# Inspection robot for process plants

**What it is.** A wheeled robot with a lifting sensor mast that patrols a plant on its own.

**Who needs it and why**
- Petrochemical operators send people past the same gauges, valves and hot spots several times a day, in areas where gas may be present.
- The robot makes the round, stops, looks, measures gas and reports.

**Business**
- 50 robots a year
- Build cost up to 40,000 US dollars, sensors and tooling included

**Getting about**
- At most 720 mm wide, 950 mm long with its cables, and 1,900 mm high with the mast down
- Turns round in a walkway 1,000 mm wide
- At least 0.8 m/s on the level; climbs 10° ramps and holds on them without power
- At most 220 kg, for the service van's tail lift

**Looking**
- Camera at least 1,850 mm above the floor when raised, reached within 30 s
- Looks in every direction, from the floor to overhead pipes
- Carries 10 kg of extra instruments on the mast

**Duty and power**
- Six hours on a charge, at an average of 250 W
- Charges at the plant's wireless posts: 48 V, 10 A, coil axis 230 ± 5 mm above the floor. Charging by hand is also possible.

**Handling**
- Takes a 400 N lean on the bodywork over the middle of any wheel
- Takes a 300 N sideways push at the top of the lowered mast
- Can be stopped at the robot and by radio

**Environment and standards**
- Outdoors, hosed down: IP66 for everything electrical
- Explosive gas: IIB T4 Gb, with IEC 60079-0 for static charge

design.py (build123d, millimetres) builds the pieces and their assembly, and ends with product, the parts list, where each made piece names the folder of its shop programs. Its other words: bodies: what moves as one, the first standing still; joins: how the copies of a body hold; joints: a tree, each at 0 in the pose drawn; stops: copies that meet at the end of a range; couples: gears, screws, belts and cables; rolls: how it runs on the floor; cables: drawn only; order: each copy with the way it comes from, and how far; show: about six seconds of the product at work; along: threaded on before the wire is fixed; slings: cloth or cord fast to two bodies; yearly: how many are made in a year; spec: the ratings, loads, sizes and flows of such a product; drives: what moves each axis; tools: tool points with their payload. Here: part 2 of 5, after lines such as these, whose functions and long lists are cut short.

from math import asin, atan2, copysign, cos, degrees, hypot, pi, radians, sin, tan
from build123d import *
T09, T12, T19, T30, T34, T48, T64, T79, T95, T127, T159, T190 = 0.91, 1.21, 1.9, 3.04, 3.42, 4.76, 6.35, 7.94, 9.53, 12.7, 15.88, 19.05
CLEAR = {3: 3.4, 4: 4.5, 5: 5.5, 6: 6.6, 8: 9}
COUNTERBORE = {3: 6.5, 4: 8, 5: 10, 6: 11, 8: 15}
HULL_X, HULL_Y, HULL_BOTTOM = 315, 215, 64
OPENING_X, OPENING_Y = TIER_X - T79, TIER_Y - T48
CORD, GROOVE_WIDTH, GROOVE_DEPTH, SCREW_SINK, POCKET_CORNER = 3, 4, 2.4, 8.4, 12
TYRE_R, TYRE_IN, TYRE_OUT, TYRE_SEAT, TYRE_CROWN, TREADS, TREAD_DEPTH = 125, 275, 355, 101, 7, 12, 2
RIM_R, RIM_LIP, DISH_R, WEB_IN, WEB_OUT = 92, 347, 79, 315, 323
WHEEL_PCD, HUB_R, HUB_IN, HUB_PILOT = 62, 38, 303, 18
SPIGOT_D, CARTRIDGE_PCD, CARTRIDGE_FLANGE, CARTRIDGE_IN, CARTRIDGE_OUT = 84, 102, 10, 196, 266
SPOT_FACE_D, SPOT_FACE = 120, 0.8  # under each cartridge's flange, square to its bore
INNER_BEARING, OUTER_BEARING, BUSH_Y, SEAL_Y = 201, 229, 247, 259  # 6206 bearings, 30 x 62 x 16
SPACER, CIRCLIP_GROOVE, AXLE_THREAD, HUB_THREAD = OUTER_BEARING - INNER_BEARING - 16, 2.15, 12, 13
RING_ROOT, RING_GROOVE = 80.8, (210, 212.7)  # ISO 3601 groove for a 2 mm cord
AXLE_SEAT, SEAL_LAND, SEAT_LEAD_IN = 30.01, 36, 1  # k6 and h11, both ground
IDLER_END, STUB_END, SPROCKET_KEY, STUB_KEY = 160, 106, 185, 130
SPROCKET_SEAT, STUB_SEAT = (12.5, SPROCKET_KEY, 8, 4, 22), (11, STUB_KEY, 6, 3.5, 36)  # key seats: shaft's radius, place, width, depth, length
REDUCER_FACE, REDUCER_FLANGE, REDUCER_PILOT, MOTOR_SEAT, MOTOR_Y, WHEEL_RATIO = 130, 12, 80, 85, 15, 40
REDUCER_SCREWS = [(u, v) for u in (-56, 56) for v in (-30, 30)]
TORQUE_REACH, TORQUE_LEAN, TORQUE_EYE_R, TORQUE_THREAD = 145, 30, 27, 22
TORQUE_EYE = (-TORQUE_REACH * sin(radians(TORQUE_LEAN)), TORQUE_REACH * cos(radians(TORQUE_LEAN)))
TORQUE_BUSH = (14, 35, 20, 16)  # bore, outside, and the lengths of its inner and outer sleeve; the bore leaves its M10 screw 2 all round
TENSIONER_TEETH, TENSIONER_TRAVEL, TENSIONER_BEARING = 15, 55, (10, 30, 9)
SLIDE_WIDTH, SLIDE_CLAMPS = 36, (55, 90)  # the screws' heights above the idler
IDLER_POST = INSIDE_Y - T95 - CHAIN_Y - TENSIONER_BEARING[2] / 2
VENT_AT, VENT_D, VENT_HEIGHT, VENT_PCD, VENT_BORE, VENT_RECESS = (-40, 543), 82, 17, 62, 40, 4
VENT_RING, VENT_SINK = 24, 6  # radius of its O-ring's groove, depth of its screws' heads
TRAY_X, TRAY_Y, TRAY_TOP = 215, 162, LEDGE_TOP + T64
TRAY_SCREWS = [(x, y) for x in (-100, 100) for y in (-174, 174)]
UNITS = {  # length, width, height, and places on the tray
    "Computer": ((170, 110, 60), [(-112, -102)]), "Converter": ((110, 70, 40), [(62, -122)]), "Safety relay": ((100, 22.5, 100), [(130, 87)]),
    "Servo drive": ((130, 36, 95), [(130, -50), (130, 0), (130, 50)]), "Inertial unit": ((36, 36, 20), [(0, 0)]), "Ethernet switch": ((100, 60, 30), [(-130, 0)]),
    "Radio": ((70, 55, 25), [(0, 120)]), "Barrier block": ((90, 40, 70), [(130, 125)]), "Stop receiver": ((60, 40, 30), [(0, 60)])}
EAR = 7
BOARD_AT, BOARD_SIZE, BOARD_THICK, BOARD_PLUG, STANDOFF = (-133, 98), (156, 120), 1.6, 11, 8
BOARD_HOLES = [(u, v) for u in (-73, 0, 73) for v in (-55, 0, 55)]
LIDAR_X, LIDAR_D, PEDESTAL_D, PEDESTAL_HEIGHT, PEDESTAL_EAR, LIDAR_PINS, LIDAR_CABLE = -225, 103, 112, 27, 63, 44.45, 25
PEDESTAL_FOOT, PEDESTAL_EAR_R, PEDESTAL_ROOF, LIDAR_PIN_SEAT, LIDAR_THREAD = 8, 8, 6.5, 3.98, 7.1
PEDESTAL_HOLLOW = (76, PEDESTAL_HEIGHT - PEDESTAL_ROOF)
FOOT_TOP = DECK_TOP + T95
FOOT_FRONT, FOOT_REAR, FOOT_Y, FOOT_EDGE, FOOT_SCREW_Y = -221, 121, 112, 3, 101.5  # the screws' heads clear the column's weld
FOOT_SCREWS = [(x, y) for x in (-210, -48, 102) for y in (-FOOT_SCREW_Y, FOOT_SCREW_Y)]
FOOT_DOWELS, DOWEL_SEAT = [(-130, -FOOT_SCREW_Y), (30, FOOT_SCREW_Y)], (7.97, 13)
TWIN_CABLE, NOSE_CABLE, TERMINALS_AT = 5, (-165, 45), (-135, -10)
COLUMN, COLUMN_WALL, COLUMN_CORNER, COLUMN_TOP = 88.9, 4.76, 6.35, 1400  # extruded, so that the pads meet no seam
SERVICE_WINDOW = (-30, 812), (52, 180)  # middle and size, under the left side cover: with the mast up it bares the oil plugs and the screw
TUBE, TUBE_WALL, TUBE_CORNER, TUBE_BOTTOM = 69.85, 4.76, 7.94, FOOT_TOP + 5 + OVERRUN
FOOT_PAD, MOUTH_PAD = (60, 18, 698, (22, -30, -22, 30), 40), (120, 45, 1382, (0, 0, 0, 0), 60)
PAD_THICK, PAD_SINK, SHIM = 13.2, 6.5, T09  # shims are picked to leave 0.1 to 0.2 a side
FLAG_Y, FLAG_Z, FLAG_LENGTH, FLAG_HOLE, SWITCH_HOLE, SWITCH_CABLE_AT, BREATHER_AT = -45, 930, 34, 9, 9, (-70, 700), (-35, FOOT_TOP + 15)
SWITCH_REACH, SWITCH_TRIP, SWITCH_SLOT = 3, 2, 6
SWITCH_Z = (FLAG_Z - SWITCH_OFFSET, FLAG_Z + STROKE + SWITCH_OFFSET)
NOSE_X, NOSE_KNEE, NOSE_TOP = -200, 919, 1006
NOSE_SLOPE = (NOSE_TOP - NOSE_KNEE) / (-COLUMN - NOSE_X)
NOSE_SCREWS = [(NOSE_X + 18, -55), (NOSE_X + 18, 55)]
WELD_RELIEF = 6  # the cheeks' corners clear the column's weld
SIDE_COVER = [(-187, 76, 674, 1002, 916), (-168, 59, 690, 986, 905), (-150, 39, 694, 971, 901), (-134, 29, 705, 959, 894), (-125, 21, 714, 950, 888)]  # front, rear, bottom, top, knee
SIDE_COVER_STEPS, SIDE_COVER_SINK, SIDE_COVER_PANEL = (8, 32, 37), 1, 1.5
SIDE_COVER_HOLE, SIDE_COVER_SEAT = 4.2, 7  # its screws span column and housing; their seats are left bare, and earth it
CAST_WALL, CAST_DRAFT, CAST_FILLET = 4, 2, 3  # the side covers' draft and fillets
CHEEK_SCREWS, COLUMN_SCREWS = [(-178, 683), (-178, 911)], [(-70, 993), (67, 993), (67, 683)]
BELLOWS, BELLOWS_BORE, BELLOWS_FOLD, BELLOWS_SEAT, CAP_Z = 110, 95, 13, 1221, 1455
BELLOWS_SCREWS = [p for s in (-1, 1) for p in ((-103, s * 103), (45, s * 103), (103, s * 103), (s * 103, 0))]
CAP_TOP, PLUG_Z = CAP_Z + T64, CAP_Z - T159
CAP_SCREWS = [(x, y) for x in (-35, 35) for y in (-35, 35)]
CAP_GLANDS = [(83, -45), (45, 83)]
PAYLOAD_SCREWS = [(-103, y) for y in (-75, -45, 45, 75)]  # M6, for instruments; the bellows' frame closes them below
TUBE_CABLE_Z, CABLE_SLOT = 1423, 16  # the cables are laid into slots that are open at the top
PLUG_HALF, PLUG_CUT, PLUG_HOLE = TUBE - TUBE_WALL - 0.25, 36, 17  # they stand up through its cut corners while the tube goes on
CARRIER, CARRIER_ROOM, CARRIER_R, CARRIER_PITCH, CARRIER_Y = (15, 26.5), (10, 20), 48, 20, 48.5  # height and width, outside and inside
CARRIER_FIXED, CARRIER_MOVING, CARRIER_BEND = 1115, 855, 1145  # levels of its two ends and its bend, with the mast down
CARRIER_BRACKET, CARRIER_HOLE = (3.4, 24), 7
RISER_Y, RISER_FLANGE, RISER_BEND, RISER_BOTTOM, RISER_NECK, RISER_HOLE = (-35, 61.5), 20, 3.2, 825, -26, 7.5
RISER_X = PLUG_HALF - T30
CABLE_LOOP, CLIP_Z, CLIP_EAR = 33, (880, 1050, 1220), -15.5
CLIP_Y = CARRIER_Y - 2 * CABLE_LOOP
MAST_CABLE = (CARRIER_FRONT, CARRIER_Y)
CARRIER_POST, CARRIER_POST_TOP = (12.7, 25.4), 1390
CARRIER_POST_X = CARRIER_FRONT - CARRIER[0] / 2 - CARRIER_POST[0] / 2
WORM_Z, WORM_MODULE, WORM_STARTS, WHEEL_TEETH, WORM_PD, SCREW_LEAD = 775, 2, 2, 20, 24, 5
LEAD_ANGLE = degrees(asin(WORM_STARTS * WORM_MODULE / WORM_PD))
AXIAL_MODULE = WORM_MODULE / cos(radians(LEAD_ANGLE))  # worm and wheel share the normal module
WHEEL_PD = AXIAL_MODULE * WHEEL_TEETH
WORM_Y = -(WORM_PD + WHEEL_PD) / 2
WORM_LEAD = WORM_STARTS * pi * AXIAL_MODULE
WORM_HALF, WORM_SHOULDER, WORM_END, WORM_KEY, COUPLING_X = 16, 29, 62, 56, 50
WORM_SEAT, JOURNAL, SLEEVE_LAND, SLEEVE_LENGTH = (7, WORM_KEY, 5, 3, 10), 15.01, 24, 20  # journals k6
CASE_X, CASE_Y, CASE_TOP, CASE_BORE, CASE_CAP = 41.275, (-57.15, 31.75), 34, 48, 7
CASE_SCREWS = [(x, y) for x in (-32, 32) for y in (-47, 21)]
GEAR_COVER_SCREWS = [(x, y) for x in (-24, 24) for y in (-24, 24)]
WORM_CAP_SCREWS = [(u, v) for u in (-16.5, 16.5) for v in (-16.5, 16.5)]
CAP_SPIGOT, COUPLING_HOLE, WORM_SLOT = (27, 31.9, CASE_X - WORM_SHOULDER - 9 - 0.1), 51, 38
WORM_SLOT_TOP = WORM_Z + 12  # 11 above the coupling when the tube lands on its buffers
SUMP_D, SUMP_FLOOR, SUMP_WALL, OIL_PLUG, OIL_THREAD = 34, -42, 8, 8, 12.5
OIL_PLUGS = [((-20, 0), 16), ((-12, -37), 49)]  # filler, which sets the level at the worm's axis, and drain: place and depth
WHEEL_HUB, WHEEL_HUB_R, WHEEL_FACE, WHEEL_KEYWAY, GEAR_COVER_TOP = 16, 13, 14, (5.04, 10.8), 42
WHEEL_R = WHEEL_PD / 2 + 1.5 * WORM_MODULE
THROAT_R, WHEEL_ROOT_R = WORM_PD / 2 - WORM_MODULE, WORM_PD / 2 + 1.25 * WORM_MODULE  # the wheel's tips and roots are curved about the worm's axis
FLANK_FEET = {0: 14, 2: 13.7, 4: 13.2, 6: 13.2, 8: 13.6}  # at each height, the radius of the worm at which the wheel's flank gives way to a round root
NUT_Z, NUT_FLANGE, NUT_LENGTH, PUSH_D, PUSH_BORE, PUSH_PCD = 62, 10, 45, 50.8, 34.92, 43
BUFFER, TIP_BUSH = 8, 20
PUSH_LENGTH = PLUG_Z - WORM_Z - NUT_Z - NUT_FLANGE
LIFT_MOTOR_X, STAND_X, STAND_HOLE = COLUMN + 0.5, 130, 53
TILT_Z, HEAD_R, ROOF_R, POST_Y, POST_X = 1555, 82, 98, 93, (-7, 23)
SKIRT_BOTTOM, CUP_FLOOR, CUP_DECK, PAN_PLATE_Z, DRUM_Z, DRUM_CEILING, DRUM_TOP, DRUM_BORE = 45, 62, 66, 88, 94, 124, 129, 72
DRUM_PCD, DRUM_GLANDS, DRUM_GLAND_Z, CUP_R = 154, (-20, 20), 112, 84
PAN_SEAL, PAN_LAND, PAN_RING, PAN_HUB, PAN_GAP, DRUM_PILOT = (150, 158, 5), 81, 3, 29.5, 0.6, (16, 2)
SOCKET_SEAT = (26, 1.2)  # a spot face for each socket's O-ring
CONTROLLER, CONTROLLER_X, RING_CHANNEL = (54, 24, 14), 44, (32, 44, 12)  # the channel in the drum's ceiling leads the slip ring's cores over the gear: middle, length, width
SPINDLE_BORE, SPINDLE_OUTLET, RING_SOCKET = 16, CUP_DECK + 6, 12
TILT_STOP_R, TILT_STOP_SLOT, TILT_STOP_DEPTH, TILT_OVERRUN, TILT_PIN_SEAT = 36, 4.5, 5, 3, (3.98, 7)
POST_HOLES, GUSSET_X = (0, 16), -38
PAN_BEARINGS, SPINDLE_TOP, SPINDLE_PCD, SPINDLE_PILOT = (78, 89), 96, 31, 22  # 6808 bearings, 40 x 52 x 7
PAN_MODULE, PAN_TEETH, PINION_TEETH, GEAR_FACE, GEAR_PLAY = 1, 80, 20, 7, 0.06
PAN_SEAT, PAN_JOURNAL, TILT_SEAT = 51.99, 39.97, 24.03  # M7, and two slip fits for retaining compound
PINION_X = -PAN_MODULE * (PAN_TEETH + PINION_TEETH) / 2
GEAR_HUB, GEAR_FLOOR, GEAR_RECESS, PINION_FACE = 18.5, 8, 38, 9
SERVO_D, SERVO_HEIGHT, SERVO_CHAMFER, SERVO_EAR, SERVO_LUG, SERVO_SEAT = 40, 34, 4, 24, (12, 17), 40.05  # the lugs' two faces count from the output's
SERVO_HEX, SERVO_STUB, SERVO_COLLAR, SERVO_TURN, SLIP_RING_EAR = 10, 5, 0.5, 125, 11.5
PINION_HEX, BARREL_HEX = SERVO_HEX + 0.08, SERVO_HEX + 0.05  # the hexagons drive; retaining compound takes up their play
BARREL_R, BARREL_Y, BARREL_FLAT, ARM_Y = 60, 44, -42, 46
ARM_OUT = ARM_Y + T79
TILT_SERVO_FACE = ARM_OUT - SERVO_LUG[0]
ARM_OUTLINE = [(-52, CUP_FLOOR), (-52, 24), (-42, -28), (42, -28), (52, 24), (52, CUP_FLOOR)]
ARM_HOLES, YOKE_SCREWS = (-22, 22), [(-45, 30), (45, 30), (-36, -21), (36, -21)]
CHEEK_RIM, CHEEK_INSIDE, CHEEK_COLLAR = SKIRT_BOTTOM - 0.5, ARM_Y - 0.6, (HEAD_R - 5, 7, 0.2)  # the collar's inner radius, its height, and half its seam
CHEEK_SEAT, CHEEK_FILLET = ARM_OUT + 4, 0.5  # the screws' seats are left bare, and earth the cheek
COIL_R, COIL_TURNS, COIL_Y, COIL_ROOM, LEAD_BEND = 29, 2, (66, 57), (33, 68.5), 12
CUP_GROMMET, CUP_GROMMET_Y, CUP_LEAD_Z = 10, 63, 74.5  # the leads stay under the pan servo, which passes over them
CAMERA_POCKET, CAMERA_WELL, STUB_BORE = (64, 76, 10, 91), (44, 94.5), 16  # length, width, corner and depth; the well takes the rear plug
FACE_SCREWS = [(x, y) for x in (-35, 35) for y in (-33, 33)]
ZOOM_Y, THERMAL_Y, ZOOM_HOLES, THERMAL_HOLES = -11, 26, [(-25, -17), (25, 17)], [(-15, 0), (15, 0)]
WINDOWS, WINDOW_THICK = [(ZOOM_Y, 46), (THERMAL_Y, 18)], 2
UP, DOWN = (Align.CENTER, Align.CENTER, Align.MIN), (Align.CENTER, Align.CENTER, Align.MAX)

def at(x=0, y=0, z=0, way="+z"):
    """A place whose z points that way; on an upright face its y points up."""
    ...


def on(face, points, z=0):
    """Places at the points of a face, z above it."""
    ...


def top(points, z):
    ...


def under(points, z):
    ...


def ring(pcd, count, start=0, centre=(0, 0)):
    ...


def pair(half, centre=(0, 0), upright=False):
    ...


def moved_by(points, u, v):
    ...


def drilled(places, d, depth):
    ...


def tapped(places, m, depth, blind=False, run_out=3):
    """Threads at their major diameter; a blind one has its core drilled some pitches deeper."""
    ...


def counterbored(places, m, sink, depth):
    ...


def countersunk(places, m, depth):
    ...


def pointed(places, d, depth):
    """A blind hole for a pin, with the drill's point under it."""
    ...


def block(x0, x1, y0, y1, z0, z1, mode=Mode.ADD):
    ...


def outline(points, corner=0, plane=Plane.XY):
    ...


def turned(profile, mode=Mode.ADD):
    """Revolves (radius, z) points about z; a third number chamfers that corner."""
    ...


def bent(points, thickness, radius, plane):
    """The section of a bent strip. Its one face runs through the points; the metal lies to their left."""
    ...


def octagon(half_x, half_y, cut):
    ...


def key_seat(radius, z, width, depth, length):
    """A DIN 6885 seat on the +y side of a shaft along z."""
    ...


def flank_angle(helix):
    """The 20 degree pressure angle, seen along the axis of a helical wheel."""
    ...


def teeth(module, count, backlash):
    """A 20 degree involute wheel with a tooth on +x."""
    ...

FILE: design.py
def make_port_cover():
    with BuildPart() as part:
        turned([(0, -6), (VENT_BORE / 2, -6, 0.5), (VENT_BORE / 2, 0), (VENT_D / 2, 0), (VENT_D / 2, VENT_HEIGHT, 1), (19, VENT_HEIGHT, 0.5), (19, VENT_HEIGHT - VENT_RECESS), (0, VENT_HEIGHT - VENT_RECESS)])
        turned([(VENT_RING + s * GROOVE_WIDTH / 2, z) for s, z in ((-1, 0), (1, 0), (1, GROOVE_DEPTH), (-1, GROOVE_DEPTH))], Mode.SUBTRACT)
        counterbored(top(ring(VENT_PCD, 6, 30), VENT_HEIGHT), 4, VENT_SINK, VENT_HEIGHT)
    return part.part


def make_tray():
    with BuildPart() as part:
        with BuildSketch():
            RectangleRounded(2 * TRAY_X, 2 * TRAY_Y, 10)
            RectangleRounded(240, 2 * OPENING_Y - 4, 6)
        extrude(amount=T64)
        drilled(top(TRAY_SCREWS, T64), CLEAR[5], T64)  # wide, for the weldment's tolerance
        tapped(top(unit_screws(), T64), 4, T64)
        tapped(top(moved_by(BOARD_HOLES, *BOARD_AT), T64), 3, T64)
    return part.part


def unit_screws():
    return [p for size, places in UNITS.values() for place in places for p in pair(size[0] / 2 + EAR, place)]


def make_stop_board():
    with BuildPart() as part:
        Box(*BOARD_SIZE, BOARD_THICK, align=UP)
        drilled(top(BOARD_HOLES, BOARD_THICK), 3.2, BOARD_THICK)
    return part.part


def make_lidar_pedestal():
    with BuildPart() as part:
        with BuildSketch():
            SlotCenterToCenter(2 * PEDESTAL_EAR, 2 * PEDESTAL_EAR_R, rotation=90)
            Circle(PEDESTAL_D / 2)
            fillet(vertices().filter_by(lambda v: 7 < abs(v.X) < 9 and abs(v.Y) < PEDESTAL_EAR - 1), 7)
        extrude(amount=PEDESTAL_FOOT)
        Cylinder(PEDESTAL_D / 2, PEDESTAL_HEIGHT, align=UP)
        drilled(under([(0, 0)], 0), *PEDESTAL_HOLLOW)
        drilled(top(pair(PEDESTAL_EAR, upright=True), PEDESTAL_FOOT), CLEAR[5], PEDESTAL_FOOT)
        drilled(top([(0, 0)], PEDESTAL_HEIGHT), 6.8, PEDESTAL_ROOF)  # 1/4-20 UNC
        drilled(top([(LIDAR_CABLE, 0)], PEDESTAL_HEIGHT), 16, PEDESTAL_ROOF)
        drilled(top(pair(LIDAR_PINS), PEDESTAL_HEIGHT), LIDAR_PIN_SEAT, PEDESTAL_HEIGHT)
    return part.part


# ---------------------------------------------------------------- Axles and wheels

def make_cartridge():
    flange, seat, spigot, (low, high) = HULL_Y + CARTRIDGE_FLANGE, OUTER_BEARING + 16, SPIGOT_D / 2 - 0.02, RING_GROOVE
    with BuildPart() as part:
        turned([(31, CARTRIDGE_IN, 0.7), (spigot, CARTRIDGE_IN, 1), (spigot, low), (RING_ROOT / 2, low), (RING_ROOT / 2, high), (spigot, high), (spigot, HULL_Y - SPOT_FACE),
                (59, HULL_Y - SPOT_FACE), (59, flange, 0.5), (HUB_R, flange), (HUB_R, CARTRIDGE_OUT, 1), (26, CARTRIDGE_OUT, 0.7), (26, BUSH_Y), (24.5, BUSH_Y), (24.5, seat), (31, seat), (31, INNER_BEARING), (32.5, INNER_BEARING), (32.5, INNER_BEARING - CIRCLIP_GROOVE), (31, INNER_BEARING - CIRCLIP_GROOVE)])  # DIN 472 groove
        drilled(top(ring(CARTRIDGE_PCD, 6), flange), CLEAR[8], CARTRIDGE_FLANGE + SPOT_FACE)
    return part.part


def sleeve(bore, outside, length, edge=0.5):
    with BuildPart() as part:
        turned([(bore / 2, 0, edge), (outside / 2, 0, edge), (outside / 2, length, edge), (bore / 2, length, edge)])
    return part.part


def make_flame_bush():
    """Leaves a gap of 0.1 round the axle, and lies between a shoulder and the seal."""
    return sleeve(SEAL_LAND + 0.24, 52.08, SEAL_Y - BUSH_Y)


def make_inner_spacer():
    return sleeve(30.2, 38, SPACER)


def make_outer_spacer():
    return sleeve(54, 61.8, SPACER)


def make_sprocket_spacer():
    """Keeps the sprocket's hub off the circlip."""
    with BuildPart() as part:
        Cylinder(19, T30, align=UP)
        drilled([at(z=T30)], 25.3, T30)
    return part.part


def axle(end):
    seat = OUTER_BEARING + 16
    with BuildPart() as part:
        turned([(0, end[0][1]), *end, (12.5, IDLER_END, 1), (12.5, INNER_BEARING + 0.5), (AXLE_SEAT / 2, INNER_BEARING + 0.5, 0.7), (AXLE_SEAT / 2, seat), (SEAL_LAND / 2, seat, 1), (SEAL_LAND / 2, HUB_IN), (HUB_R, HUB_IN, 0.5),
                (HUB_R, WEB_IN, 0.5), (HUB_PILOT - 0.03, WEB_IN), (HUB_PILOT - 0.03, WEB_OUT - 0.5, 0.7), (0, WEB_OUT - 0.5)])  # M25 x 1.5 for a KMK 5 locknut
        key_seat(*SPROCKET_SEAT)
        tapped(top(ring(WHEEL_PCD, 6, 30), WEB_IN), 6, WEB_IN - HUB_IN)
        tapped(top([(0, 0)], WEB_OUT - 0.5), 8, HUB_THREAD, blind=True)
    return part.part


def make_idler_axle():
    return axle([(10, IDLER_END)])


def make_drive_axle():
    with BuildPart() as part:
        add(axle([(10.98, STUB_END, 1), (10.98, IDLER_END)]))
        key_seat(*STUB_SEAT)
    return part.part


def make_rim():
    with BuildPart() as part:
        turned([(HUB_PILOT, WEB_IN, 0.7), (TYRE_SEAT - 5, WEB_IN), (TYRE_SEAT - 5, TYRE_IN + 1, 1), (TYRE_SEAT, TYRE_IN + 1, 1), (TYRE_SEAT, RIM_LIP, 1), (RIM_R, RIM_LIP), (RIM_R, TYRE_OUT, 1),
                (DISH_R + 3, TYRE_OUT, 2), (DISH_R + 3, WEB_OUT + 14), (DISH_R - 5, WEB_OUT + 8), (DISH_R - 7, WEB_OUT), (HUB_PILOT, WEB_OUT)])
        drilled(top(ring(WHEEL_PCD, 6, 30), WEB_OUT), CLEAR[6], WEB_OUT - WEB_IN)
    return part.part


def tyre_section(sink):
    crown, middle = TYRE_R - sink, (TYRE_IN + TYRE_OUT) / 2
    with BuildSketch(Plane.XZ) as sketch:
        with BuildLine():
            Polyline((crown - TYRE_CROWN, TYRE_OUT), (RIM_R, TYRE_OUT), (RIM_R, RIM_LIP), (TYRE_SEAT, RIM_LIP), (TYRE_SEAT, TYRE_IN), (crown - TYRE_CROWN, TYRE_IN))
            ThreePointArc((crown - TYRE_CROWN, TYRE_IN), (crown, middle), (crown - TYRE_CROWN, TYRE_OUT))
        make_face()
    return sketch.sketch


def make_tyre():
    """A solid antistatic tyre with a diamond tread."""
    with BuildPart() as part:
        revolve(tyre_section(0), Axis.Z)
        for lean in (-39, 39):
            with Locations(*[Rot(0, 0, 360 * k / TREADS) * Pos(TYRE_R - 8, 0, (TYRE_IN + TYRE_OUT) / 2) * Rot(lean, 0, 0) for k in range(TREADS)]):
                Box(24, 3, 120, mode=Mode.SUBTRACT)
        revolve(tyre_section(TREAD_DEPTH), Axis.Z)
    return part.part


def make_hub_cap():
    with BuildPart() as part:
        with BuildSketch():
            Circle(HUB_R)
            Circle(CLEAR[8] / 2, mode=Mode.SUBTRACT)
            with PolarLocations(WHEEL_PCD / 2 + 10, 6, 30):
                SlotCenterToCenter(20, 11, mode=Mode.SUBTRACT)
        extrude(amount=T64)
    return part.part


def make_torque_arm():
    """Bolted to the reducer's flange; its origin is the axle's axis."""
    u, v = REDUCER_SCREWS[-1][0] + 12, REDUCER_PILOT / 2 + 10
    eye = ring(2 * hypot(TORQUE_EYE_R, TORQUE_EYE_R), 4, 45 + TORQUE_LEAN, TORQUE_EYE)[:2]
    with BuildPart() as part:
        extrude(outline([(-u, -v), (u, -v), (u, v), *eye], 12), T127)
        with BuildSketch():
            Circle(REDUCER_PILOT / 2 + 0.2)
        extrude(amount=T127, mode=Mode.SUBTRACT)
        drilled(top([TORQUE_EYE], T127), TORQUE_BUSH[1], T127)
        tapped(top(REDUCER_SCREWS, T127), 8, T127)
    return part.part


def make_tensioner_slide():
    """Its origin is the idler's axis. It is pushed down until the chain is taut, and clamped."""
    low, high = SLIDE_CLAMPS[0], SLIDE_CLAMPS[1] + TENSIONER_TRAVEL
    with BuildPart() as part:
        with BuildSketch():
            with Locations((0, high / 2)):
                RectangleRounded(SLIDE_WIDTH, high + SLIDE_WIDTH, 6)
            with Locations((0, (low + high) / 2)):
                SlotCenterToCenter(high - low, 10, rotation=90, mode=Mode.SUBTRACT)
        extrude(amount=T95)
    return part.part


def make_tensioner_post():
    """Its nose bears on the idler's inner ring."""
    with BuildPart() as part:
        turned([(5, 0), (11, 0), (11, IDLER_POST - 2, 0.5), (8, IDLER_POST - 2), (8, IDLER_POST), (5, IDLER_POST)])  # M10 through
    return part.part


# ---------------------------------------------------------------- Mast

WALLS = [at(way=way) for way in ("+x", "+y", "-x", "-y")]


def pad_places(pad, out):
    width, hole, z, shifts, height = pad
    return [wall * Pos(u, z, out) for wall, u in zip(WALLS, shifts)]


def pad_screws(pad, out):
    return [p for place in pad_places(pad, out) for p in on(place, pair(pad[1]))]


def plug_screws(out):
    return [p for wall in WALLS for p in on(wall, pair(PLUG_HOLE, (0, PLUG_Z + T159 / 2)), out)]


def cover_screws(points, out):
    return [at(x, s * out, z, way) for s, way in ((-1, "-y"), (1, "+y")) for x, z in points]


SWITCHES = [at(-COLUMN, FLAG_Y, z, "-x") for z in SWITCH_Z]
POST_SCREWS = pair(CARRIER_POST[1] / 4, (CARRIER_POST_X, CARRIER_Y), True)
CHAIN_ENDS = [at(CARRIER_POST_X + CARRIER_POST[0] / 2, CARRIER_Y, CARRIER_FIXED, "-x"), at(RISER_X, CARRIER_Y, CARRIER_MOVING, "+x")]
BRACKET_HOLES = pair(CARRIER_HOLE, (0, -CARRIER_BRACKET[1] / 2))
FIXED_END_SCREWS, MOVING_END_SCREWS = on(CHAIN_ENDS[0], BRACKET_HOLES, CARRIER_POST[0]), on(CHAIN_ENDS[1], BRACKET_HOLES, T30)
RISER_SCREWS = on(WALLS[0], pair(RISER_HOLE, (0, PLUG_Z + T159 / 2)), PLUG_HALF)
CLIPS = [at(RISER_X, CLIP_Y, z, "-x") for z in CLIP_Z]
CABLE_SLOTS = [at(TUBE, CAP_GLANDS[0][1], CAP_Z, "+x"), at(CAP_GLANDS[1][0], TUBE, CAP_Z, "+y")]


def square_tube(half, wall, corner, z0, z1):
    with BuildSketch(Plane.XY.offset(z0)) as sketch:
        RectangleRounded(2 * half, 2 * half, corner)
        RectangleRounded(2 * (half - wall), 2 * (half - wall), corner - wall, mode=Mode.SUBTRACT)
    extrude(sketch.sketch, z1 - z0)


def make_mast_foot():
    with BuildPart() as part:
        with BuildSketch():
            with Locations(((FOOT_FRONT + FOOT_REAR) / 2, 0)):
                RectangleRounded(FOOT_REAR - FOOT_FRONT, 2 * FOOT_Y, 8)
            with Locations((STAND_X - 10, WORM_Y)):
                RectangleRounded(56, 2 * STAND_HOLE + 26, 6)
            fillet(vertices().filter_by(lambda v: abs(v.X - FOOT_REAR) < 0.1 and abs(v.Y) < FOOT_Y - 10), 4)
            with Locations(MAST_CABLE):
                SlotCenterToCenter(2 * TWIN_CABLE, 12, rotation=90, mode=Mode.SUBTRACT)
        extrude(amount=T95)
        fillet(part.faces().sort_by(Axis.Z)[-1].outer_wire().edges(), FOOT_EDGE)
        drilled(top(FOOT_SCREWS, T95), CLEAR[8], T95)
        drilled(top(FOOT_DOWELS, T95), 8.3, T95)
        drilled(top([NOSE_CABLE], T95), 22, T95)
        countersunk(under(POST_SCREWS, 0), 5, T95)
        countersunk(under(CASE_SCREWS, 0), 6, T95)
        countersunk(under(NOSE_SCREWS, 0), 4, T95)
        tapped(top(pair(STAND_HOLE, (STAND_X, WORM_Y), True), T95), 6, T95)
        tapped(top(pair(45 + EAR, TERMINALS_AT, True), T95), 4, T95)
    return part.part


def make_column():
    with BuildPart() as part:
        square_tube(COLUMN, COLUMN_WALL, COLUMN_CORNER, FOOT_TOP, COLUMN_TOP)
        drilled([at(COLUMN, WORM_Y, WORM_Z, "+x")], COUPLING_HOLE, COLUMN_WALL)
        drilled(pad_screws(MOUTH_PAD, COLUMN), CLEAR[5], COLUMN_WALL)
        drilled([at(-COLUMN, *BREATHER_AT, "-x")], 22, COLUMN_WALL)  # the bellows breathes here, under the housing
        with BuildSketch(Plane.XZ.offset(COLUMN)), Locations(SERVICE_WINDOW[0]):
            RectangleRounded(*SERVICE_WINDOW[1], POCKET_CORNER)
        extrude(amount=-COLUMN_WALL, mode=Mode.SUBTRACT)
        drilled([at(-COLUMN, *SWITCH_CABLE_AT, "-x")], 12.5, COLUMN_WALL)
        with BuildSketch(*[Plane(switch) for switch in SWITCHES]), Locations(*pair(SWITCH_HOLE, upright=True)):
            SlotCenterToCenter(SWITCH_SLOT, CLEAR[3], rotation=90)
        extrude(amount=-COLUMN_WALL, mode=Mode.SUBTRACT)
        tapped(cover_screws(COLUMN_SCREWS, COLUMN), 3, COLUMN_WALL)
    return part.part


def make_bellows_flange():
    with BuildPart() as part:
        with BuildSketch():
            RectangleRounded(2 * BELLOWS + 2, 2 * BELLOWS + 2, 3)
            RectangleRounded(2 * COLUMN + 0.4, 2 * COLUMN + 0.4, COLUMN_CORNER + 0.2, mode=Mode.SUBTRACT)  # the laser's offset is set to each lot of tube
        extrude(amount=T30)
        drilled(top(BELLOWS_SCREWS, T30), CLEAR[3], T30)
    return part.part


def make_bellows_frame():
    with BuildPart() as part:
        with BuildSketch():
            RectangleRounded(2 * BELLOWS, 2 * BELLOWS, 3)
            RectangleRounded(2 * BELLOWS_BORE, 2 * BELLOWS_BORE, 3, mode=Mode.SUBTRACT)
        extrude(amount=T30)
        tapped(top(BELLOWS_SCREWS, T30), 3, T30)
    return part.part


def make_housing_front():
    with BuildPart() as part:
        section = [(-COLUMN - 1.2, NOSE_TOP - 1.2 * NOSE_SLOPE), (NOSE_X, NOSE_KNEE), (NOSE_X, FOOT_TOP), (NOSE_X + 28, FOOT_TOP)]
        extrude(bent(section, T19, 2, Plane.XZ), COLUMN - T30, both=True)
        drilled(top(NOSE_SCREWS, FOOT_TOP + T19), CLEAR[4], T19)
    return part.part


def make_housing_cheek():
    with BuildPart() as part:
        extrude(outline([(NOSE_X, FOOT_TOP), (-COLUMN - WELD_RELIEF, FOOT_TOP), (-COLUMN, FOOT_TOP + WELD_RELIEF), (-COLUMN, NOSE_TOP), (NOSE_X, NOSE_KNEE)], 1), T30)
        extrude(outline([(-165, 700), (-105, 700), (-105, 940), (-165, 940 - 60 * NOSE_SLOPE)], 8), T30, mode=Mode.SUBTRACT)  # hand hole
        tapped(top(CHEEK_SCREWS, T30), 3, T30)
    return part.part


def shield(sizes, height, corner, inset=0):
    front, rear, bottom, head, knee = (size + inset * way for size, way in zip(sizes, (1, -1, 1, -1, -0.5)))
    return outline([(front, bottom), (rear, bottom), (rear, head), (front + (head - knee) / NOSE_SLOPE, head), (front, knee)], corner, Plane.XY.offset(height))

def side_cover_casting():
    rim, crown, plateau = SIDE_COVER_STEPS
    ceiling, panel = crown - CAST_WALL, plateau - SIDE_COVER_PANEL
    with BuildPart() as part:
        level = lambda z: part.faces().filter_by(Plane.XY).filter_by_position(Axis.Z, z - 0.1, z + 0.1)[0]
        extrude(shield(SIDE_COVER[0], 0, 9), rim, taper=CAST_DRAFT)
        fillet(level(rim).edges(), 3)
        loft([shield(SIDE_COVER[1], rim, 6), shield(SIDE_COVER[2], crown, 6)], ruled=True)
        fillet(level(rim).inner_wires()[0].edges(), CAST_FILLET)
        extrude(shield(SIDE_COVER[3], crown, 5), plateau - crown, taper=CAST_DRAFT)
        chamfer(level(plateau).edges(), 3)
        fillet(level(crown).inner_wires()[0].edges(), CAST_FILLET / 2)
        extrude(shield(SIDE_COVER[4], plateau, 3), -SIDE_COVER_PANEL, taper=CAST_DRAFT, mode=Mode.SUBTRACT)
        loft([shield(SIDE_COVER[1], 0, 6, 3), shield(SIDE_COVER[2], ceiling, 6, CAST_WALL)], ruled=True, mode=Mode.SUBTRACT)
        fillet(level(ceiling).edges(), CAST_FILLET)
        loft([shield(SIDE_COVER[3], ceiling, 6, CAST_WALL / 2), shield(SIDE_COVER[3], panel - CAST_WALL, 6, 2 * CAST_WALL)], ruled=True, mode=Mode.SUBTRACT)
    return part.part


def make_side_cover():
    """Metal, so that it takes no static charge."""
    rim = SIDE_COVER_STEPS[0]
    with BuildPart() as part:
        add(side_cover_casting())
        drilled(top(CHEEK_SCREWS + COLUMN_SCREWS, rim), SIDE_COVER_HOLE, rim)
        drilled(top(CHEEK_SCREWS + COLUMN_SCREWS, rim), SIDE_COVER_SEAT, SIDE_COVER_SINK)
    return part.part


def make_side_cover_right():
    with BuildPart() as part:
        add(mirror(make_side_cover(), Plane.YZ, mode=Mode.PRIVATE))
    return part.part


def make_motor_stand():
    with BuildPart() as part:
        with BuildSketch():
            RectangleRounded(28, 2 * STAND_HOLE + 20, 5)
        extrude(amount=T159)
        drilled(top(pair(STAND_HOLE, upright=True), T159), CLEAR[6], T159)
    return part.part


def make_gear_housing():
    bottom = FOOT_TOP - WORM_Z
    with BuildPart() as part:
        block(-CASE_X, CASE_X, *CASE_Y, bottom, CASE_TOP)
        drilled([at(z=CASE_TOP)], CASE_BORE, CASE_TOP + WHEEL_HUB)
        drilled([at(z=-WHEEL_HUB)], 40, 12)  # 7203 bearing
        drilled([at()], SUMP_D, -SUMP_FLOOR)
        drilled([at(z=bottom, way="-z")], CASE_BORE, SUMP_FLOOR - SUMP_WALL - bottom)
        for port, (place, depth) in zip(OIL_PORTS, OIL_PLUGS):
            drilled([port], 6.8, depth)
        tapped(OIL_PORTS, 8, OIL_THREAD)
        drilled([at(CASE_X, WORM_Y, 0, "+x")], 32, 2 * CASE_X)  # 6002 bearings
        tapped(top(GEAR_COVER_SCREWS, CASE_TOP), 5, 10, blind=True)
        tapped(under(CASE_SCREWS, bottom), 6, 13, blind=True)
        tapped([p for cap in WORM_CAPS for p in on(cap, WORM_CAP_SCREWS)], 4, 10, blind=True)
    return part.part


WORM_CAPS = [at(-CASE_X, WORM_Y, 0, "-x"), at(CASE_X, WORM_Y, 0, "+x")]
OIL_PORTS = [at(x, CASE_Y[0], z, "-y") for (x, z), depth in OIL_PLUGS]


def make_gear_cover():
    with BuildPart() as part:
        turned([(20, WHEEL_HUB, 0.5), (CASE_BORE / 2 - 0.02, WHEEL_HUB, 0.7), (CASE_BORE / 2 - 0.02, CASE_TOP), (41, CASE_TOP), (41, GEAR_COVER_TOP, 0.5), (17.5, GEAR_COVER_TOP, 0.5),
                (17.5, GEAR_COVER_TOP - 7), (16.5, GEAR_COVER_TOP - 7), (16.5, WHEEL_HUB + 12.1), (20, WHEEL_HUB + 12.1)])  # the 7203 bearings keep 0.1 of end play
        drilled(top(GEAR_COVER_SCREWS, GEAR_COVER_TOP), CLEAR[5], GEAR_COVER_TOP - CASE_TOP)
    return part.part


def make_worm_cap():
    bore, outside, height = CAP_SPIGOT
    with BuildPart() as part:
        with BuildSketch():
            RectangleRounded(44, 44, 5)
        extrude(amount=CASE_CAP)
        turned([(bore / 2, 0), (bore / 2, -height), (outside / 2, -height), (outside / 2, 0)])
        drilled(top(WORM_CAP_SCREWS, CASE_CAP), CLEAR[4], CASE_CAP)
    return part.part


def make_worm_seal_cap():
    with BuildPart() as part:
        add(make_worm_cap())
        drilled([at(z=CASE_CAP)], 24, CASE_CAP)
    return part.part


WORM_ROOT, WORM_TIP, WORM_PLAY = WORM_PD / 2 - 1.25 * WORM_MODULE, WORM_PD / 2 + WORM_MODULE, 0.15


def worm_gap(radius):
    """Half the width of the worm's groove."""
    return pi * AXIAL_MODULE / 4 + WORM_PLAY / 2 + (radius - WORM_PD / 2) * tan(flank_angle(LEAD_ANGLE))


def worm_blank():
    end = WORM_SHOULDER + 9
    with BuildPart() as part:
        turned([(0, -end), (JOURNAL / 2, -end, 0.7), (JOURNAL / 2, -WORM_SHOULDER), (WORM_ROOT - 0.2, -WORM_SHOULDER), (WORM_ROOT - 0.2, -WORM_HALF), (WORM_TIP, -WORM_HALF, 1.5), (WORM_TIP, WORM_HALF, 1.5),
                (WORM_ROOT - 0.2, WORM_HALF), (WORM_ROOT - 0.2, WORM_SHOULDER), (JOURNAL / 2, WORM_SHOULDER), (JOURNAL / 2, COUPLING_X - 1), (7, COUPLING_X), (7, WORM_END, 0.7), (0, WORM_END)])
    return part.part


def make_worm():
    with BuildPart() as part:
        add(worm_blank())
        groove = outline([(r, s * worm_gap(r)) for r, s in ((WORM_ROOT, -1), (WORM_TIP + 0.5, -1), (WORM_TIP + 0.5, 1), (WORM_ROOT, 1))], plane=Plane.XZ).face()
        one_turn = Solid.sweep(groove, Wire([Edge.make_helix(WORM_LEAD, WORM_LEAD, WORM_PD / 2)]), is_frenet=True)
        for start in range(WORM_STARTS):
            for turn in range(-2, 2):
                add(Pos(0, 0, turn * WORM_LEAD) * Rot(0, 0, 360 * start / WORM_STARTS) * one_turn, mode=Mode.SUBTRACT)
        key_seat(*WORM_SEAT)
    return part.part


def wheel_flank(side, reach, z):
    """The point of the wheel's flank that the worm touches at height z, `reach` from its own axis. At each height the worm is a rack that rolls on the wheel's pitch circle."""
    radius, advance = hypot(reach, z), WORM_LEAD / 2 / pi
    along = advance * atan2(z, reach) + side * worm_gap(WORM_PD - radius)
    slope = advance * z / radius ** 2 + side * tan(flank_angle(LEAD_ANGLE)) * reach / radius
    touch = (reach - WORM_PD / 2) / slope
    return Vector(touch, WORM_Y + reach).rotate(Axis.Z, degrees(2 * (along - touch) / WHEEL_PD))


def wheel_gap():
    """The room between two teeth, on the wheel's -y side."""
    with BuildPart() as part:
        for z in sorted({s * height for height in FLANK_FEET for s in (-1, 1)}):
            foot, depth = ((r ** 2 - z ** 2) ** 0.5 for r in (FLANK_FEET[abs(z)], WHEEL_ROOT_R))
            left, right = ([wheel_flank(side, foot + (WORM_ROOT - foot) * k / 5, z) for k in range(6)] for side in (-1, 1))
            with BuildSketch(Plane.XY.offset(z)):
                with BuildLine():
                    add([Edge.make_spline(flank, parameters=list(range(len(flank)))) for flank in (left, right)])
                    ThreePointArc(left[0], (left[0] + right[0]).normalized() * (-WORM_Y - depth), right[0])
                    Line(left[-1], right[-1])
                make_face()
        loft()
    return part.part


def make_worm_wheel():
    """Throated: its teeth wrap the worm and touch it along lines, so in their oil bath they bear the lift's peak force."""
    half, gap = WHEEL_FACE / 2, wheel_gap()
    with BuildPart() as part:
        turned([(0, -WHEEL_HUB), (WHEEL_HUB_R, -WHEEL_HUB, 0.5), (WHEEL_HUB_R, -half), (WHEEL_R, -half), (WHEEL_R, half), (WHEEL_HUB_R, half), (WHEEL_HUB_R, WHEEL_HUB, 0.5), (0, WHEEL_HUB)])
        Torus(-WORM_Y, THROAT_R, mode=Mode.SUBTRACT)
        with PolarLocations(0, WHEEL_TEETH, 180 / WHEEL_TEETH):
            add(gap, mode=Mode.SUBTRACT)
        drilled([at(z=WHEEL_HUB)], 17.02, 2 * WHEEL_HUB)
        block(-WHEEL_KEYWAY[0] / 2, WHEEL_KEYWAY[0] / 2, 0, WHEEL_KEYWAY[1], -WHEEL_HUB, WHEEL_HUB, Mode.SUBTRACT)  # DIN 6885 keyway
    return part.part


def make_seal_sleeve():
    """Gives the gearbox's lip seal a plain land below the thread."""
    return sleeve(17.04, SLEEVE_LAND, SLEEVE_LENGTH)


def make_push_tube():
    with BuildPart() as part:
        Cylinder(PUSH_D / 2, PUSH_LENGTH, align=UP)
        drilled([at(z=PUSH_LENGTH)], PUSH_BORE, PUSH_LENGTH)
        tapped(top(ring(PUSH_PCD, 4), PUSH_LENGTH) + under(ring(PUSH_PCD, 4), 0), 4, 12, blind=True)
    return part.part


def make_tip_bush():
    return sleeve(12.1, PUSH_BORE - 0.5, TIP_BUSH, 1)


def make_inner_tube():
    with BuildPart() as part:
        square_tube(TUBE, TUBE_WALL, TUBE_CORNER, TUBE_BOTTOM, CAP_Z)
        with BuildSketch(Plane(at(TUBE, WORM_Y, WORM_SLOT_TOP - 100, "+x"))):
            SlotCenterToCenter(200, WORM_SLOT, rotation=90)
        extrude(amount=-TUBE_WALL, mode=Mode.SUBTRACT)
        tapped(pad_screws(FOOT_PAD, TUBE), 4, TUBE_WALL)
        tapped(on(at(-TUBE, FLAG_Y, FLAG_Z, "-x"), pair(FLAG_HOLE, upright=True)), 4, TUBE_WALL)
        countersunk(plug_screws(TUBE), 5, TUBE_WALL)
        for slot in CABLE_SLOTS:
            with BuildSketch(Plane(slot)):
                SlotCenterToCenter(2 * (CAP_Z - TUBE_CABLE_Z), CABLE_SLOT, rotation=90)
            extrude(amount=-TUBE_WALL, mode=Mode.SUBTRACT)
    return part.part


def make_carrier_post():
    """Holds the energy chain's fixed end, and backs that leg as it grows."""
    with BuildPart() as part:
        with Locations((CARRIER_POST_X, CARRIER_Y, FOOT_TOP)):
            Box(*CARRIER_POST, CARRIER_POST_TOP - FOOT_TOP, align=UP)
        tapped(under(POST_SCREWS, FOOT_TOP), 5, 13, blind=True)
        countersunk(FIXED_END_SCREWS, 3, CARRIER_POST[0])
    return part.part


def make_cable_riser():
    """Carries the energy chain's moving end and the cables' clips. The inner tube's rear screws pass through its neck."""
    section = [(PLUG_HALF - RISER_FLANGE, RISER_Y[0]), (PLUG_HALF, RISER_Y[0]), (PLUG_HALF, RISER_Y[1])]
    with BuildPart() as part:
        extrude(bent(section, T30, RISER_BEND, Plane.XY.offset(RISER_BOTTOM)), CAP_Z - RISER_BOTTOM, dir=(0, 0, 1))
        block(0, TUBE, -TUBE, RISER_NECK, PLUG_Z - 3, CAP_Z, Mode.SUBTRACT)
        countersunk(MOVING_END_SCREWS + RISER_SCREWS, 3, T30)
        drilled(plug_screws(PLUG_HALF)[:2], CLEAR[5], T30)
        tapped([clip * Pos(CLIP_EAR, 0) for clip in CLIPS], 3, T30)
    return part.part


def pad_blank(pad, thickness):
    """Gives the places of its two holes."""
    with BuildSketch() as sketch:
        RectangleRounded(pad[0], pad[4], 4)
    extrude(sketch.sketch, thickness)
    return top(pair(pad[1]), thickness)


def make_foot_pad():
    with BuildPart() as part:
        counterbored(pad_blank(FOOT_PAD, PAD_THICK), 4, PAD_SINK, PAD_THICK)
    return part.part


def make_mouth_pad():
    with BuildPart() as part:
        tapped(pad_blank(MOUTH_PAD, PAD_THICK), 5, PAD_THICK)
    return part.part


def make_foot_shim():
    with BuildPart() as part:
        drilled(pad_blank(FOOT_PAD, SHIM), CLEAR[4], SHIM)
    return part.part


def make_mouth_shim():
    with BuildPart() as part:
        drilled(pad_blank(MOUTH_PAD, SHIM), CLEAR[5], SHIM)
    return part.part


def make_switch_flag():
    with BuildPart() as part:
        with BuildSketch():
            RectangleRounded(20, FLAG_LENGTH, 3)
        extrude(amount=T48)
        countersunk(top(pair(FLAG_HOLE, upright=True), T48), 4, T48)
    return part.part


def make_mast_plug():
    with BuildPart() as part:
        extrude(outline([(min(x, RISER_X), y) for x, y in octagon(PLUG_HALF, PLUG_HALF, PLUG_CUT)], 5, Plane.XY.offset(PLUG_Z)), T159)
        counterbored(top(ring(PUSH_PCD, 4), CAP_Z), 4, 6, T159)
        tapped(top(CAP_SCREWS, CAP_Z), 6, T159)
        drilled([at(z=CAP_Z)], 16, T159)  # lets the push tube breathe
        tapped(plug_screws(PLUG_HALF), 5, 13, blind=True)
        tapped(RISER_SCREWS, 3, 11, blind=True)
    return part.part


def make_mast_cap():
    with BuildPart() as part:
        with BuildSketch():
            RectangleRounded(2 * BELLOWS + 2, 2 * BELLOWS + 2, 3)
        extrude(amount=T64)
        drilled(top(BELLOWS_SCREWS, T64), CLEAR[3], T64)
        drilled(top(CAP_SCREWS, T64), CLEAR[6], T64)
        tapped(top(CAP_GLANDS, T64), 16, T64)  # M16 x 1.5
        tapped(top(PAYLOAD_SCREWS, T64), 6, T64)
    return part.part


# ---------------------------------------------------------------- Head

def make_portal_post():
    foot, (front, rear) = CAP_TOP - TILT_Z, POST_X
    with BuildPart() as part:
        extrude(outline([(front - 22, foot), (rear, foot), (rear, DRUM_TOP), (GUSSET_X, DRUM_TOP), (GUSSET_X, DRUM_TOP - 5), (front, DRUM_TOP - 42), (front, foot + 24), (front - 22, foot + 4)]), T79)
        tapped([at(x, DRUM_TOP, T79 / 2, "+y") for x in POST_HOLES], 4, 10, blind=True)
    return part.part


ROOF_SCREWS = [(x, s * (POST_Y + T79 / 2)) for x in POST_HOLES for s in (-1, 1)]
HEAD_SCREWS, DRUM_SCREWS = ring(DRUM_PCD, 4, 45), ring(DRUM_PCD, 4)
DRUM_ENTRIES = [Rot(0, 0, angle) * at(HEAD_R - SOCKET_SEAT[1], 0, DRUM_GLAND_Z, "+x") for angle in DRUM_GLANDS]
ARM_SCREWS = [(x, s * (ARM_Y + T79 / 2)) for x in ARM_HOLES for s in (-1, 1)]
CONTROLLER_SCREWS = pair(CONTROLLER[0] / 2 + EAR, (CONTROLLER_X, 0), True)
PAN_SERVO_SCREWS = ring(2 * SERVO_EAR, 2, SERVO_TURN, (PINION_X, 0))
CUP_GROMMETS = [Pos(COIL_R, s * CUP_GROMMET_Y, CUP_DECK) * Rot(0, 0, 90 * s) for s in (-1, 1)]


def make_portal_roof():
    with BuildPart() as part:
        with BuildSketch():
            Circle(ROOF_R)
            Rectangle(ROOF_R, 2 * ROOF_R, align=(Align.MIN, Align.CENTER), mode=Mode.SUBTRACT)
            Circle(HEAD_R + 3)
            with Locations(((POST_X[1] + GUSSET_X) / 2, 0)):
                RectangleRounded(POST_X[1] - GUSSET_X + 2, 2 * (POST_Y + T79 + 3), 3)
        extrude(amount=T48)
        drilled(top(ROOF_SCREWS, T48), CLEAR[4], T48)
        drilled(top(HEAD_SCREWS, T48), CLEAR[5], T48)
    return part.part


def make_head_drum():
    with BuildPart() as part:
        turned([(0, DRUM_TOP), (0, DRUM_CEILING), (DRUM_BORE, DRUM_CEILING), (DRUM_BORE, DRUM_Z, 0.7), (HEAD_R, DRUM_Z, 0.5), (HEAD_R, DRUM_TOP, 0.5)])
        tapped(top(HEAD_SCREWS, DRUM_TOP), 5, 10, blind=True)
        counterbored(top(DRUM_SCREWS, DRUM_TOP), 3, 10.5, DRUM_TOP - DRUM_Z)
        tapped(top(pair(SLIP_RING_EAR, upright=True), DRUM_TOP), 3, DRUM_TOP - DRUM_CEILING)
        with BuildSketch(Plane.XY.offset(DRUM_CEILING)):
            Circle((DRUM_PILOT[0] + 0.03) / 2)  # centres the slip ring
            with Locations((RING_CHANNEL[0], 0)):
                SlotOverall(*RING_CHANNEL[1:])
        extrude(amount=DRUM_PILOT[1] + 0.2, mode=Mode.SUBTRACT)
        drilled([entry * Pos(0, 0, SOCKET_SEAT[1]) for entry in DRUM_ENTRIES], *SOCKET_SEAT)
        tapped(DRUM_ENTRIES, 16, HEAD_R - DRUM_BORE + 1)  # M16 x 1.5
    return part.part


def make_pan_plate():
    """The ring under its rim is the pan seal's land."""
    (low, high), seat, land = PAN_BEARINGS, PAN_SEAT / 2, PAN_SEAL[0] / 2
    with BuildPart() as part:
        turned([(seat, low - 1, 0.5), (PAN_HUB, low - 1, 0.5), (PAN_HUB, PAN_PLATE_Z), (land - PAN_RING, PAN_PLATE_Z), (land - PAN_RING, PAN_LAND), (land, PAN_LAND, 1), (land, PAN_PLATE_Z),
                (HEAD_R, PAN_PLATE_Z, 0.5), (HEAD_R, DRUM_Z, 0.5), (DRUM_BORE - 0.04, DRUM_Z), (DRUM_BORE - 0.04, SPINDLE_TOP, 0.5),
                (seat, SPINDLE_TOP, 0.5), (seat, high), (24.5, high), (24.5, low + 7), (seat, low + 7)])
        tapped(top(DRUM_SCREWS, DRUM_Z), 3, DRUM_Z - PAN_PLATE_Z)
        drilled(top([(PINION_X, 0)], SPINDLE_TOP), SERVO_SEAT, SPINDLE_TOP - PAN_PLATE_Z)  # sets the gears' distance
        tapped(top(PAN_SERVO_SCREWS, SPINDLE_TOP), 3, SPINDLE_TOP - PAN_PLATE_Z)
        tapped(top(CONTROLLER_SCREWS, SPINDLE_TOP), 4, SPINDLE_TOP - PAN_PLATE_Z)
    return part.part


def make_pan_cup():
    wall, lip = PAN_SEAL[1] / 2, PAN_PLATE_Z - PAN_GAP
    with BuildPart() as part:
        turned([(SPINDLE_PILOT / 2, CUP_FLOOR), (wall, CUP_FLOOR), (wall, SKIRT_BOTTOM), (CUP_R, SKIRT_BOTTOM, 0.5), (CUP_R, lip, 1.5), (wall, lip, 0.5), (wall, CUP_DECK), (SPINDLE_PILOT / 2, CUP_DECK, 0.5)])
        countersunk(under(ring(SPINDLE_PCD, 4, 45), CUP_FLOOR), 3, CUP_DECK - CUP_FLOOR)
        drilled(top(ARM_SCREWS, CUP_DECK), CLEAR[4], CUP_DECK - CUP_FLOOR)
        drilled(CUP_GROMMETS, CUP_GROMMET, CUP_DECK - CUP_FLOOR)
    return part.part


def make_pan_spindle():
    """Its bore is shut below; the slip ring's leads leave it sideways, inside the cup."""
    pilot, bore = SPINDLE_PILOT / 2 - 0.02, SPINDLE_BORE / 2 + 0.03
    with BuildPart() as part:
        turned([(0, CUP_FLOOR + 0.5), (pilot, CUP_FLOOR + 0.5, 0.5), (pilot, CUP_DECK), (22, CUP_DECK, 0.5), (22, PAN_BEARINGS[0]), (PAN_JOURNAL / 2, PAN_BEARINGS[0]), (PAN_JOURNAL / 2, SPINDLE_TOP, 0.5),
                (pilot, SPINDLE_TOP), (pilot, SPINDLE_TOP + 4, 0.5), (bore, SPINDLE_TOP + 4, 0.5), (bore, CUP_DECK), (0, CUP_DECK)])
        tapped(top(ring(SPINDLE_PCD, 4, 45), SPINDLE_TOP) + under(ring(SPINDLE_PCD, 4, 45), CUP_DECK), 3, 9.5, blind=True)
        drilled([at(22, 0, SPINDLE_OUTLET, "+x")], 9, 22)
    return part.part


def make_pan_gear():
    """Its hollow hub lifts the teeth over the servo's case and the controller, and takes the slip ring."""
    with BuildPart() as part:
        extrude(Pos(0, 0, GEAR_HUB) * teeth(PAN_MODULE, PAN_TEETH, GEAR_PLAY), GEAR_FACE, dir=(0, 0, 1))
        Cylinder(22, GEAR_HUB, align=UP)
        drilled([at(z=GEAR_HUB + GEAR_FACE)], GEAR_RECESS, GEAR_HUB + GEAR_FACE - GEAR_FLOOR)
        drilled([at(z=GEAR_FLOOR)], SPINDLE_PILOT, GEAR_FLOOR)
        drilled(top(ring(SPINDLE_PCD, 4, 45), GEAR_FLOOR), CLEAR[3], GEAR_FLOOR)
    return part.part


def hexagon(flats, plane=Plane.XY):
    with BuildSketch(plane) as sketch:
        RegularPolygon(flats / 2, 6, major_radius=False)
    return sketch.sketch


def make_pan_pinion():
    with BuildPart() as part:
        extrude(teeth(PAN_MODULE, PINION_TEETH, GEAR_PLAY), PINION_FACE, dir=(0, 0, 1))
        extrude(hexagon(PINION_HEX), PINION_FACE, mode=Mode.SUBTRACT)
    return part.part


def arm_blank():
    extrude(outline(ARM_OUTLINE, 4), T79)
    tapped(top(YOKE_SCREWS, T79), 3, T79)
    tapped([at(x, CUP_FLOOR, T79 / 2, "+y") for x in ARM_HOLES], 4, 10, blind=True)


def make_yoke_arm():
    with BuildPart() as part:
        arm_blank()
        drilled([at(way="-z")], TILT_SEAT, 5)  # 6802 bearing
        drilled([at(way="-z")], 21, T79)
    return part.part


def make_servo_arm():
    """The tilt servo passes through it, and its output bearing carries that end of the barrel."""
    beyond = TILT_OVERRUN - degrees((TILT_STOP_SLOT - 4) / 2 / TILT_STOP_R)
    with BuildPart() as part:
        arm_blank()
        drilled([at(z=T79)], SERVO_SEAT, T79)
        tapped(top(pair(SERVO_EAR), T79), 3, T79)
        with BuildSketch():  # its ends stop the barrel's pin
            SlotArc(Edge.make_circle(TILT_STOP_R, start_angle=-beyond, end_angle=180 + beyond), TILT_STOP_SLOT)
        extrude(amount=TILT_STOP_DEPTH, mode=Mode.SUBTRACT)
    return part.part


def make_camera_barrel():
    """Its z is the tilt axis and points to the servo; its y points away from the windows."""
    (length, width, corner, depth), seat, recess = CAMERA_POCKET, TILT_SERVO_FACE - SERVO_COLLAR, SERVO_D / 2 + 1
    with BuildPart() as part:
        turned([(0, seat), (recess, seat), (recess, BARREL_Y), (BARREL_R, BARREL_Y, 1), (BARREL_R, -BARREL_Y, 1), (8.8, -BARREL_Y), (8.8, -ARM_Y), (JOURNAL / 2, -ARM_Y), (JOURNAL / 2, -ARM_Y - 5, 0.5), (0, -ARM_Y - 5)])
        block(-BARREL_R, BARREL_R, -BARREL_R, BARREL_FLAT, -BARREL_Y, BARREL_Y, Mode.SUBTRACT)
        flat = at(0, BARREL_FLAT, 0, "-y")
        for across, down in ((length, depth), CAMERA_WELL):
            with BuildSketch(Plane(flat)):
                RectangleRounded(across, width, corner)
            extrude(amount=-down, mode=Mode.SUBTRACT)
        tapped(on(flat, FACE_SCREWS), 3, 7.5, blind=True)
        extrude(hexagon(BARREL_HEX, Plane.XY.offset(seat)), -SERVO_STUB, mode=Mode.SUBTRACT)
        drilled([at(z=-ARM_Y - 5, way="-z")], 9, STUB_BORE)
        pointed([at(-TILT_STOP_R, 0, BARREL_Y)], *TILT_PIN_SEAT)
    return part.part


CAMERA_SCREWS = moved_by(ZOOM_HOLES, 0, ZOOM_Y) + moved_by(THERMAL_HOLES, 0, THERMAL_Y)


def make_face_plate():
    with BuildPart() as part:
        with BuildSketch():
            RectangleRounded(79, 2 * BARREL_Y - 2, 4)
        extrude(amount=-T34)
        for y, window in WINDOWS:
            drilled([at(0, y)], window + 0.4, WINDOW_THICK)
            drilled([at(0, y)], window - 4, T34)
        countersunk(under(FACE_SCREWS + CAMERA_SCREWS, -T34), 3, T34)
    return part.part


def yoke_bowl():
    """The outside that the two cheeks share."""
    with BuildPart() as part:
        with BuildSketch():
            with BuildLine():
                Polyline((58, -43), (0, -43), (0, CHEEK_RIM), (HEAD_R - 1, CHEEK_RIM), (HEAD_R - 1, 0))
                Spline((HEAD_R - 1, 0), (77.5, -22), (58, -43), tangents=((0, -1), (-1, -0.3)))
            make_face()
        revolve(axis=Axis.Y)
    return part.part


def yoke_cheek_casting():
    """Solid at the screws: the rib round the coil's room feeds the lower edge while it freezes."""
    rim, inside, (bore, height, seam) = CHEEK_RIM, CHEEK_INSIDE, CHEEK_COLLAR
    with BuildPart() as part:
        floor = lambda z: part.edges(Select.LAST).filter_by(lambda e: abs(e.center().Z - z) < 0.01 and e.center().Y < rim - 0.01)
        add(yoke_bowl())
        block(-HEAD_R, HEAD_R, -BARREL_R, rim, -HEAD_R, seam, Mode.SUBTRACT)
        block(-HEAD_R, HEAD_R, -BARREL_R, rim - height, 0, inside, Mode.SUBTRACT)
        with BuildSketch(Plane(at(0, rim, 0, "+y"))):
            Circle(bore)
            with Locations((0, inside)):
                Rectangle(2 * HEAD_R, HEAD_R, align=(Align.CENTER, Align.MIN), mode=Mode.SUBTRACT)
        extrude(amount=-height, mode=Mode.SUBTRACT)
        with BuildSketch(Plane.XY.offset(inside)):
            Polygon(*ARM_OUTLINE, align=None)
            offset(amount=0.6)
        extrude(amount=ARM_OUT - inside, mode=Mode.SUBTRACT)
        fillet(floor(ARM_OUT), CHEEK_FILLET)
        with BuildSketch(Plane.XY.offset(inside)):
            Circle(COIL_ROOM[0])
            Rectangle(2 * COIL_ROOM[0], rim, align=(Align.CENTER, Align.MIN))
        extrude(amount=COIL_ROOM[1] - inside, mode=Mode.SUBTRACT)
        fillet(floor(COIL_ROOM[1]), CHEEK_FILLET)
        back = TILT_SERVO_FACE + SERVO_HEIGHT + 0.6
        turned([(0, inside), (SERVO_D / 2 + 1, inside), (SERVO_D / 2 + 1, back, SERVO_CHAMFER), (0, back)], Mode.SUBTRACT)
    return part.part


def make_yoke_cheek():
    """Its z points out along the tilt axis, its y up. On the left it covers the servo, on the right the lead's coil. Metal, so that it takes no static charge."""
    with BuildPart() as part:
        add(yoke_cheek_casting())
        drilled(top(YOKE_SCREWS, HEAD_R), COUNTERBORE[3], HEAD_R - CHEEK_SEAT)
        drilled(top(YOKE_SCREWS, CHEEK_SEAT), CLEAR[3], CHEEK_SEAT - ARM_OUT)
    return part.part
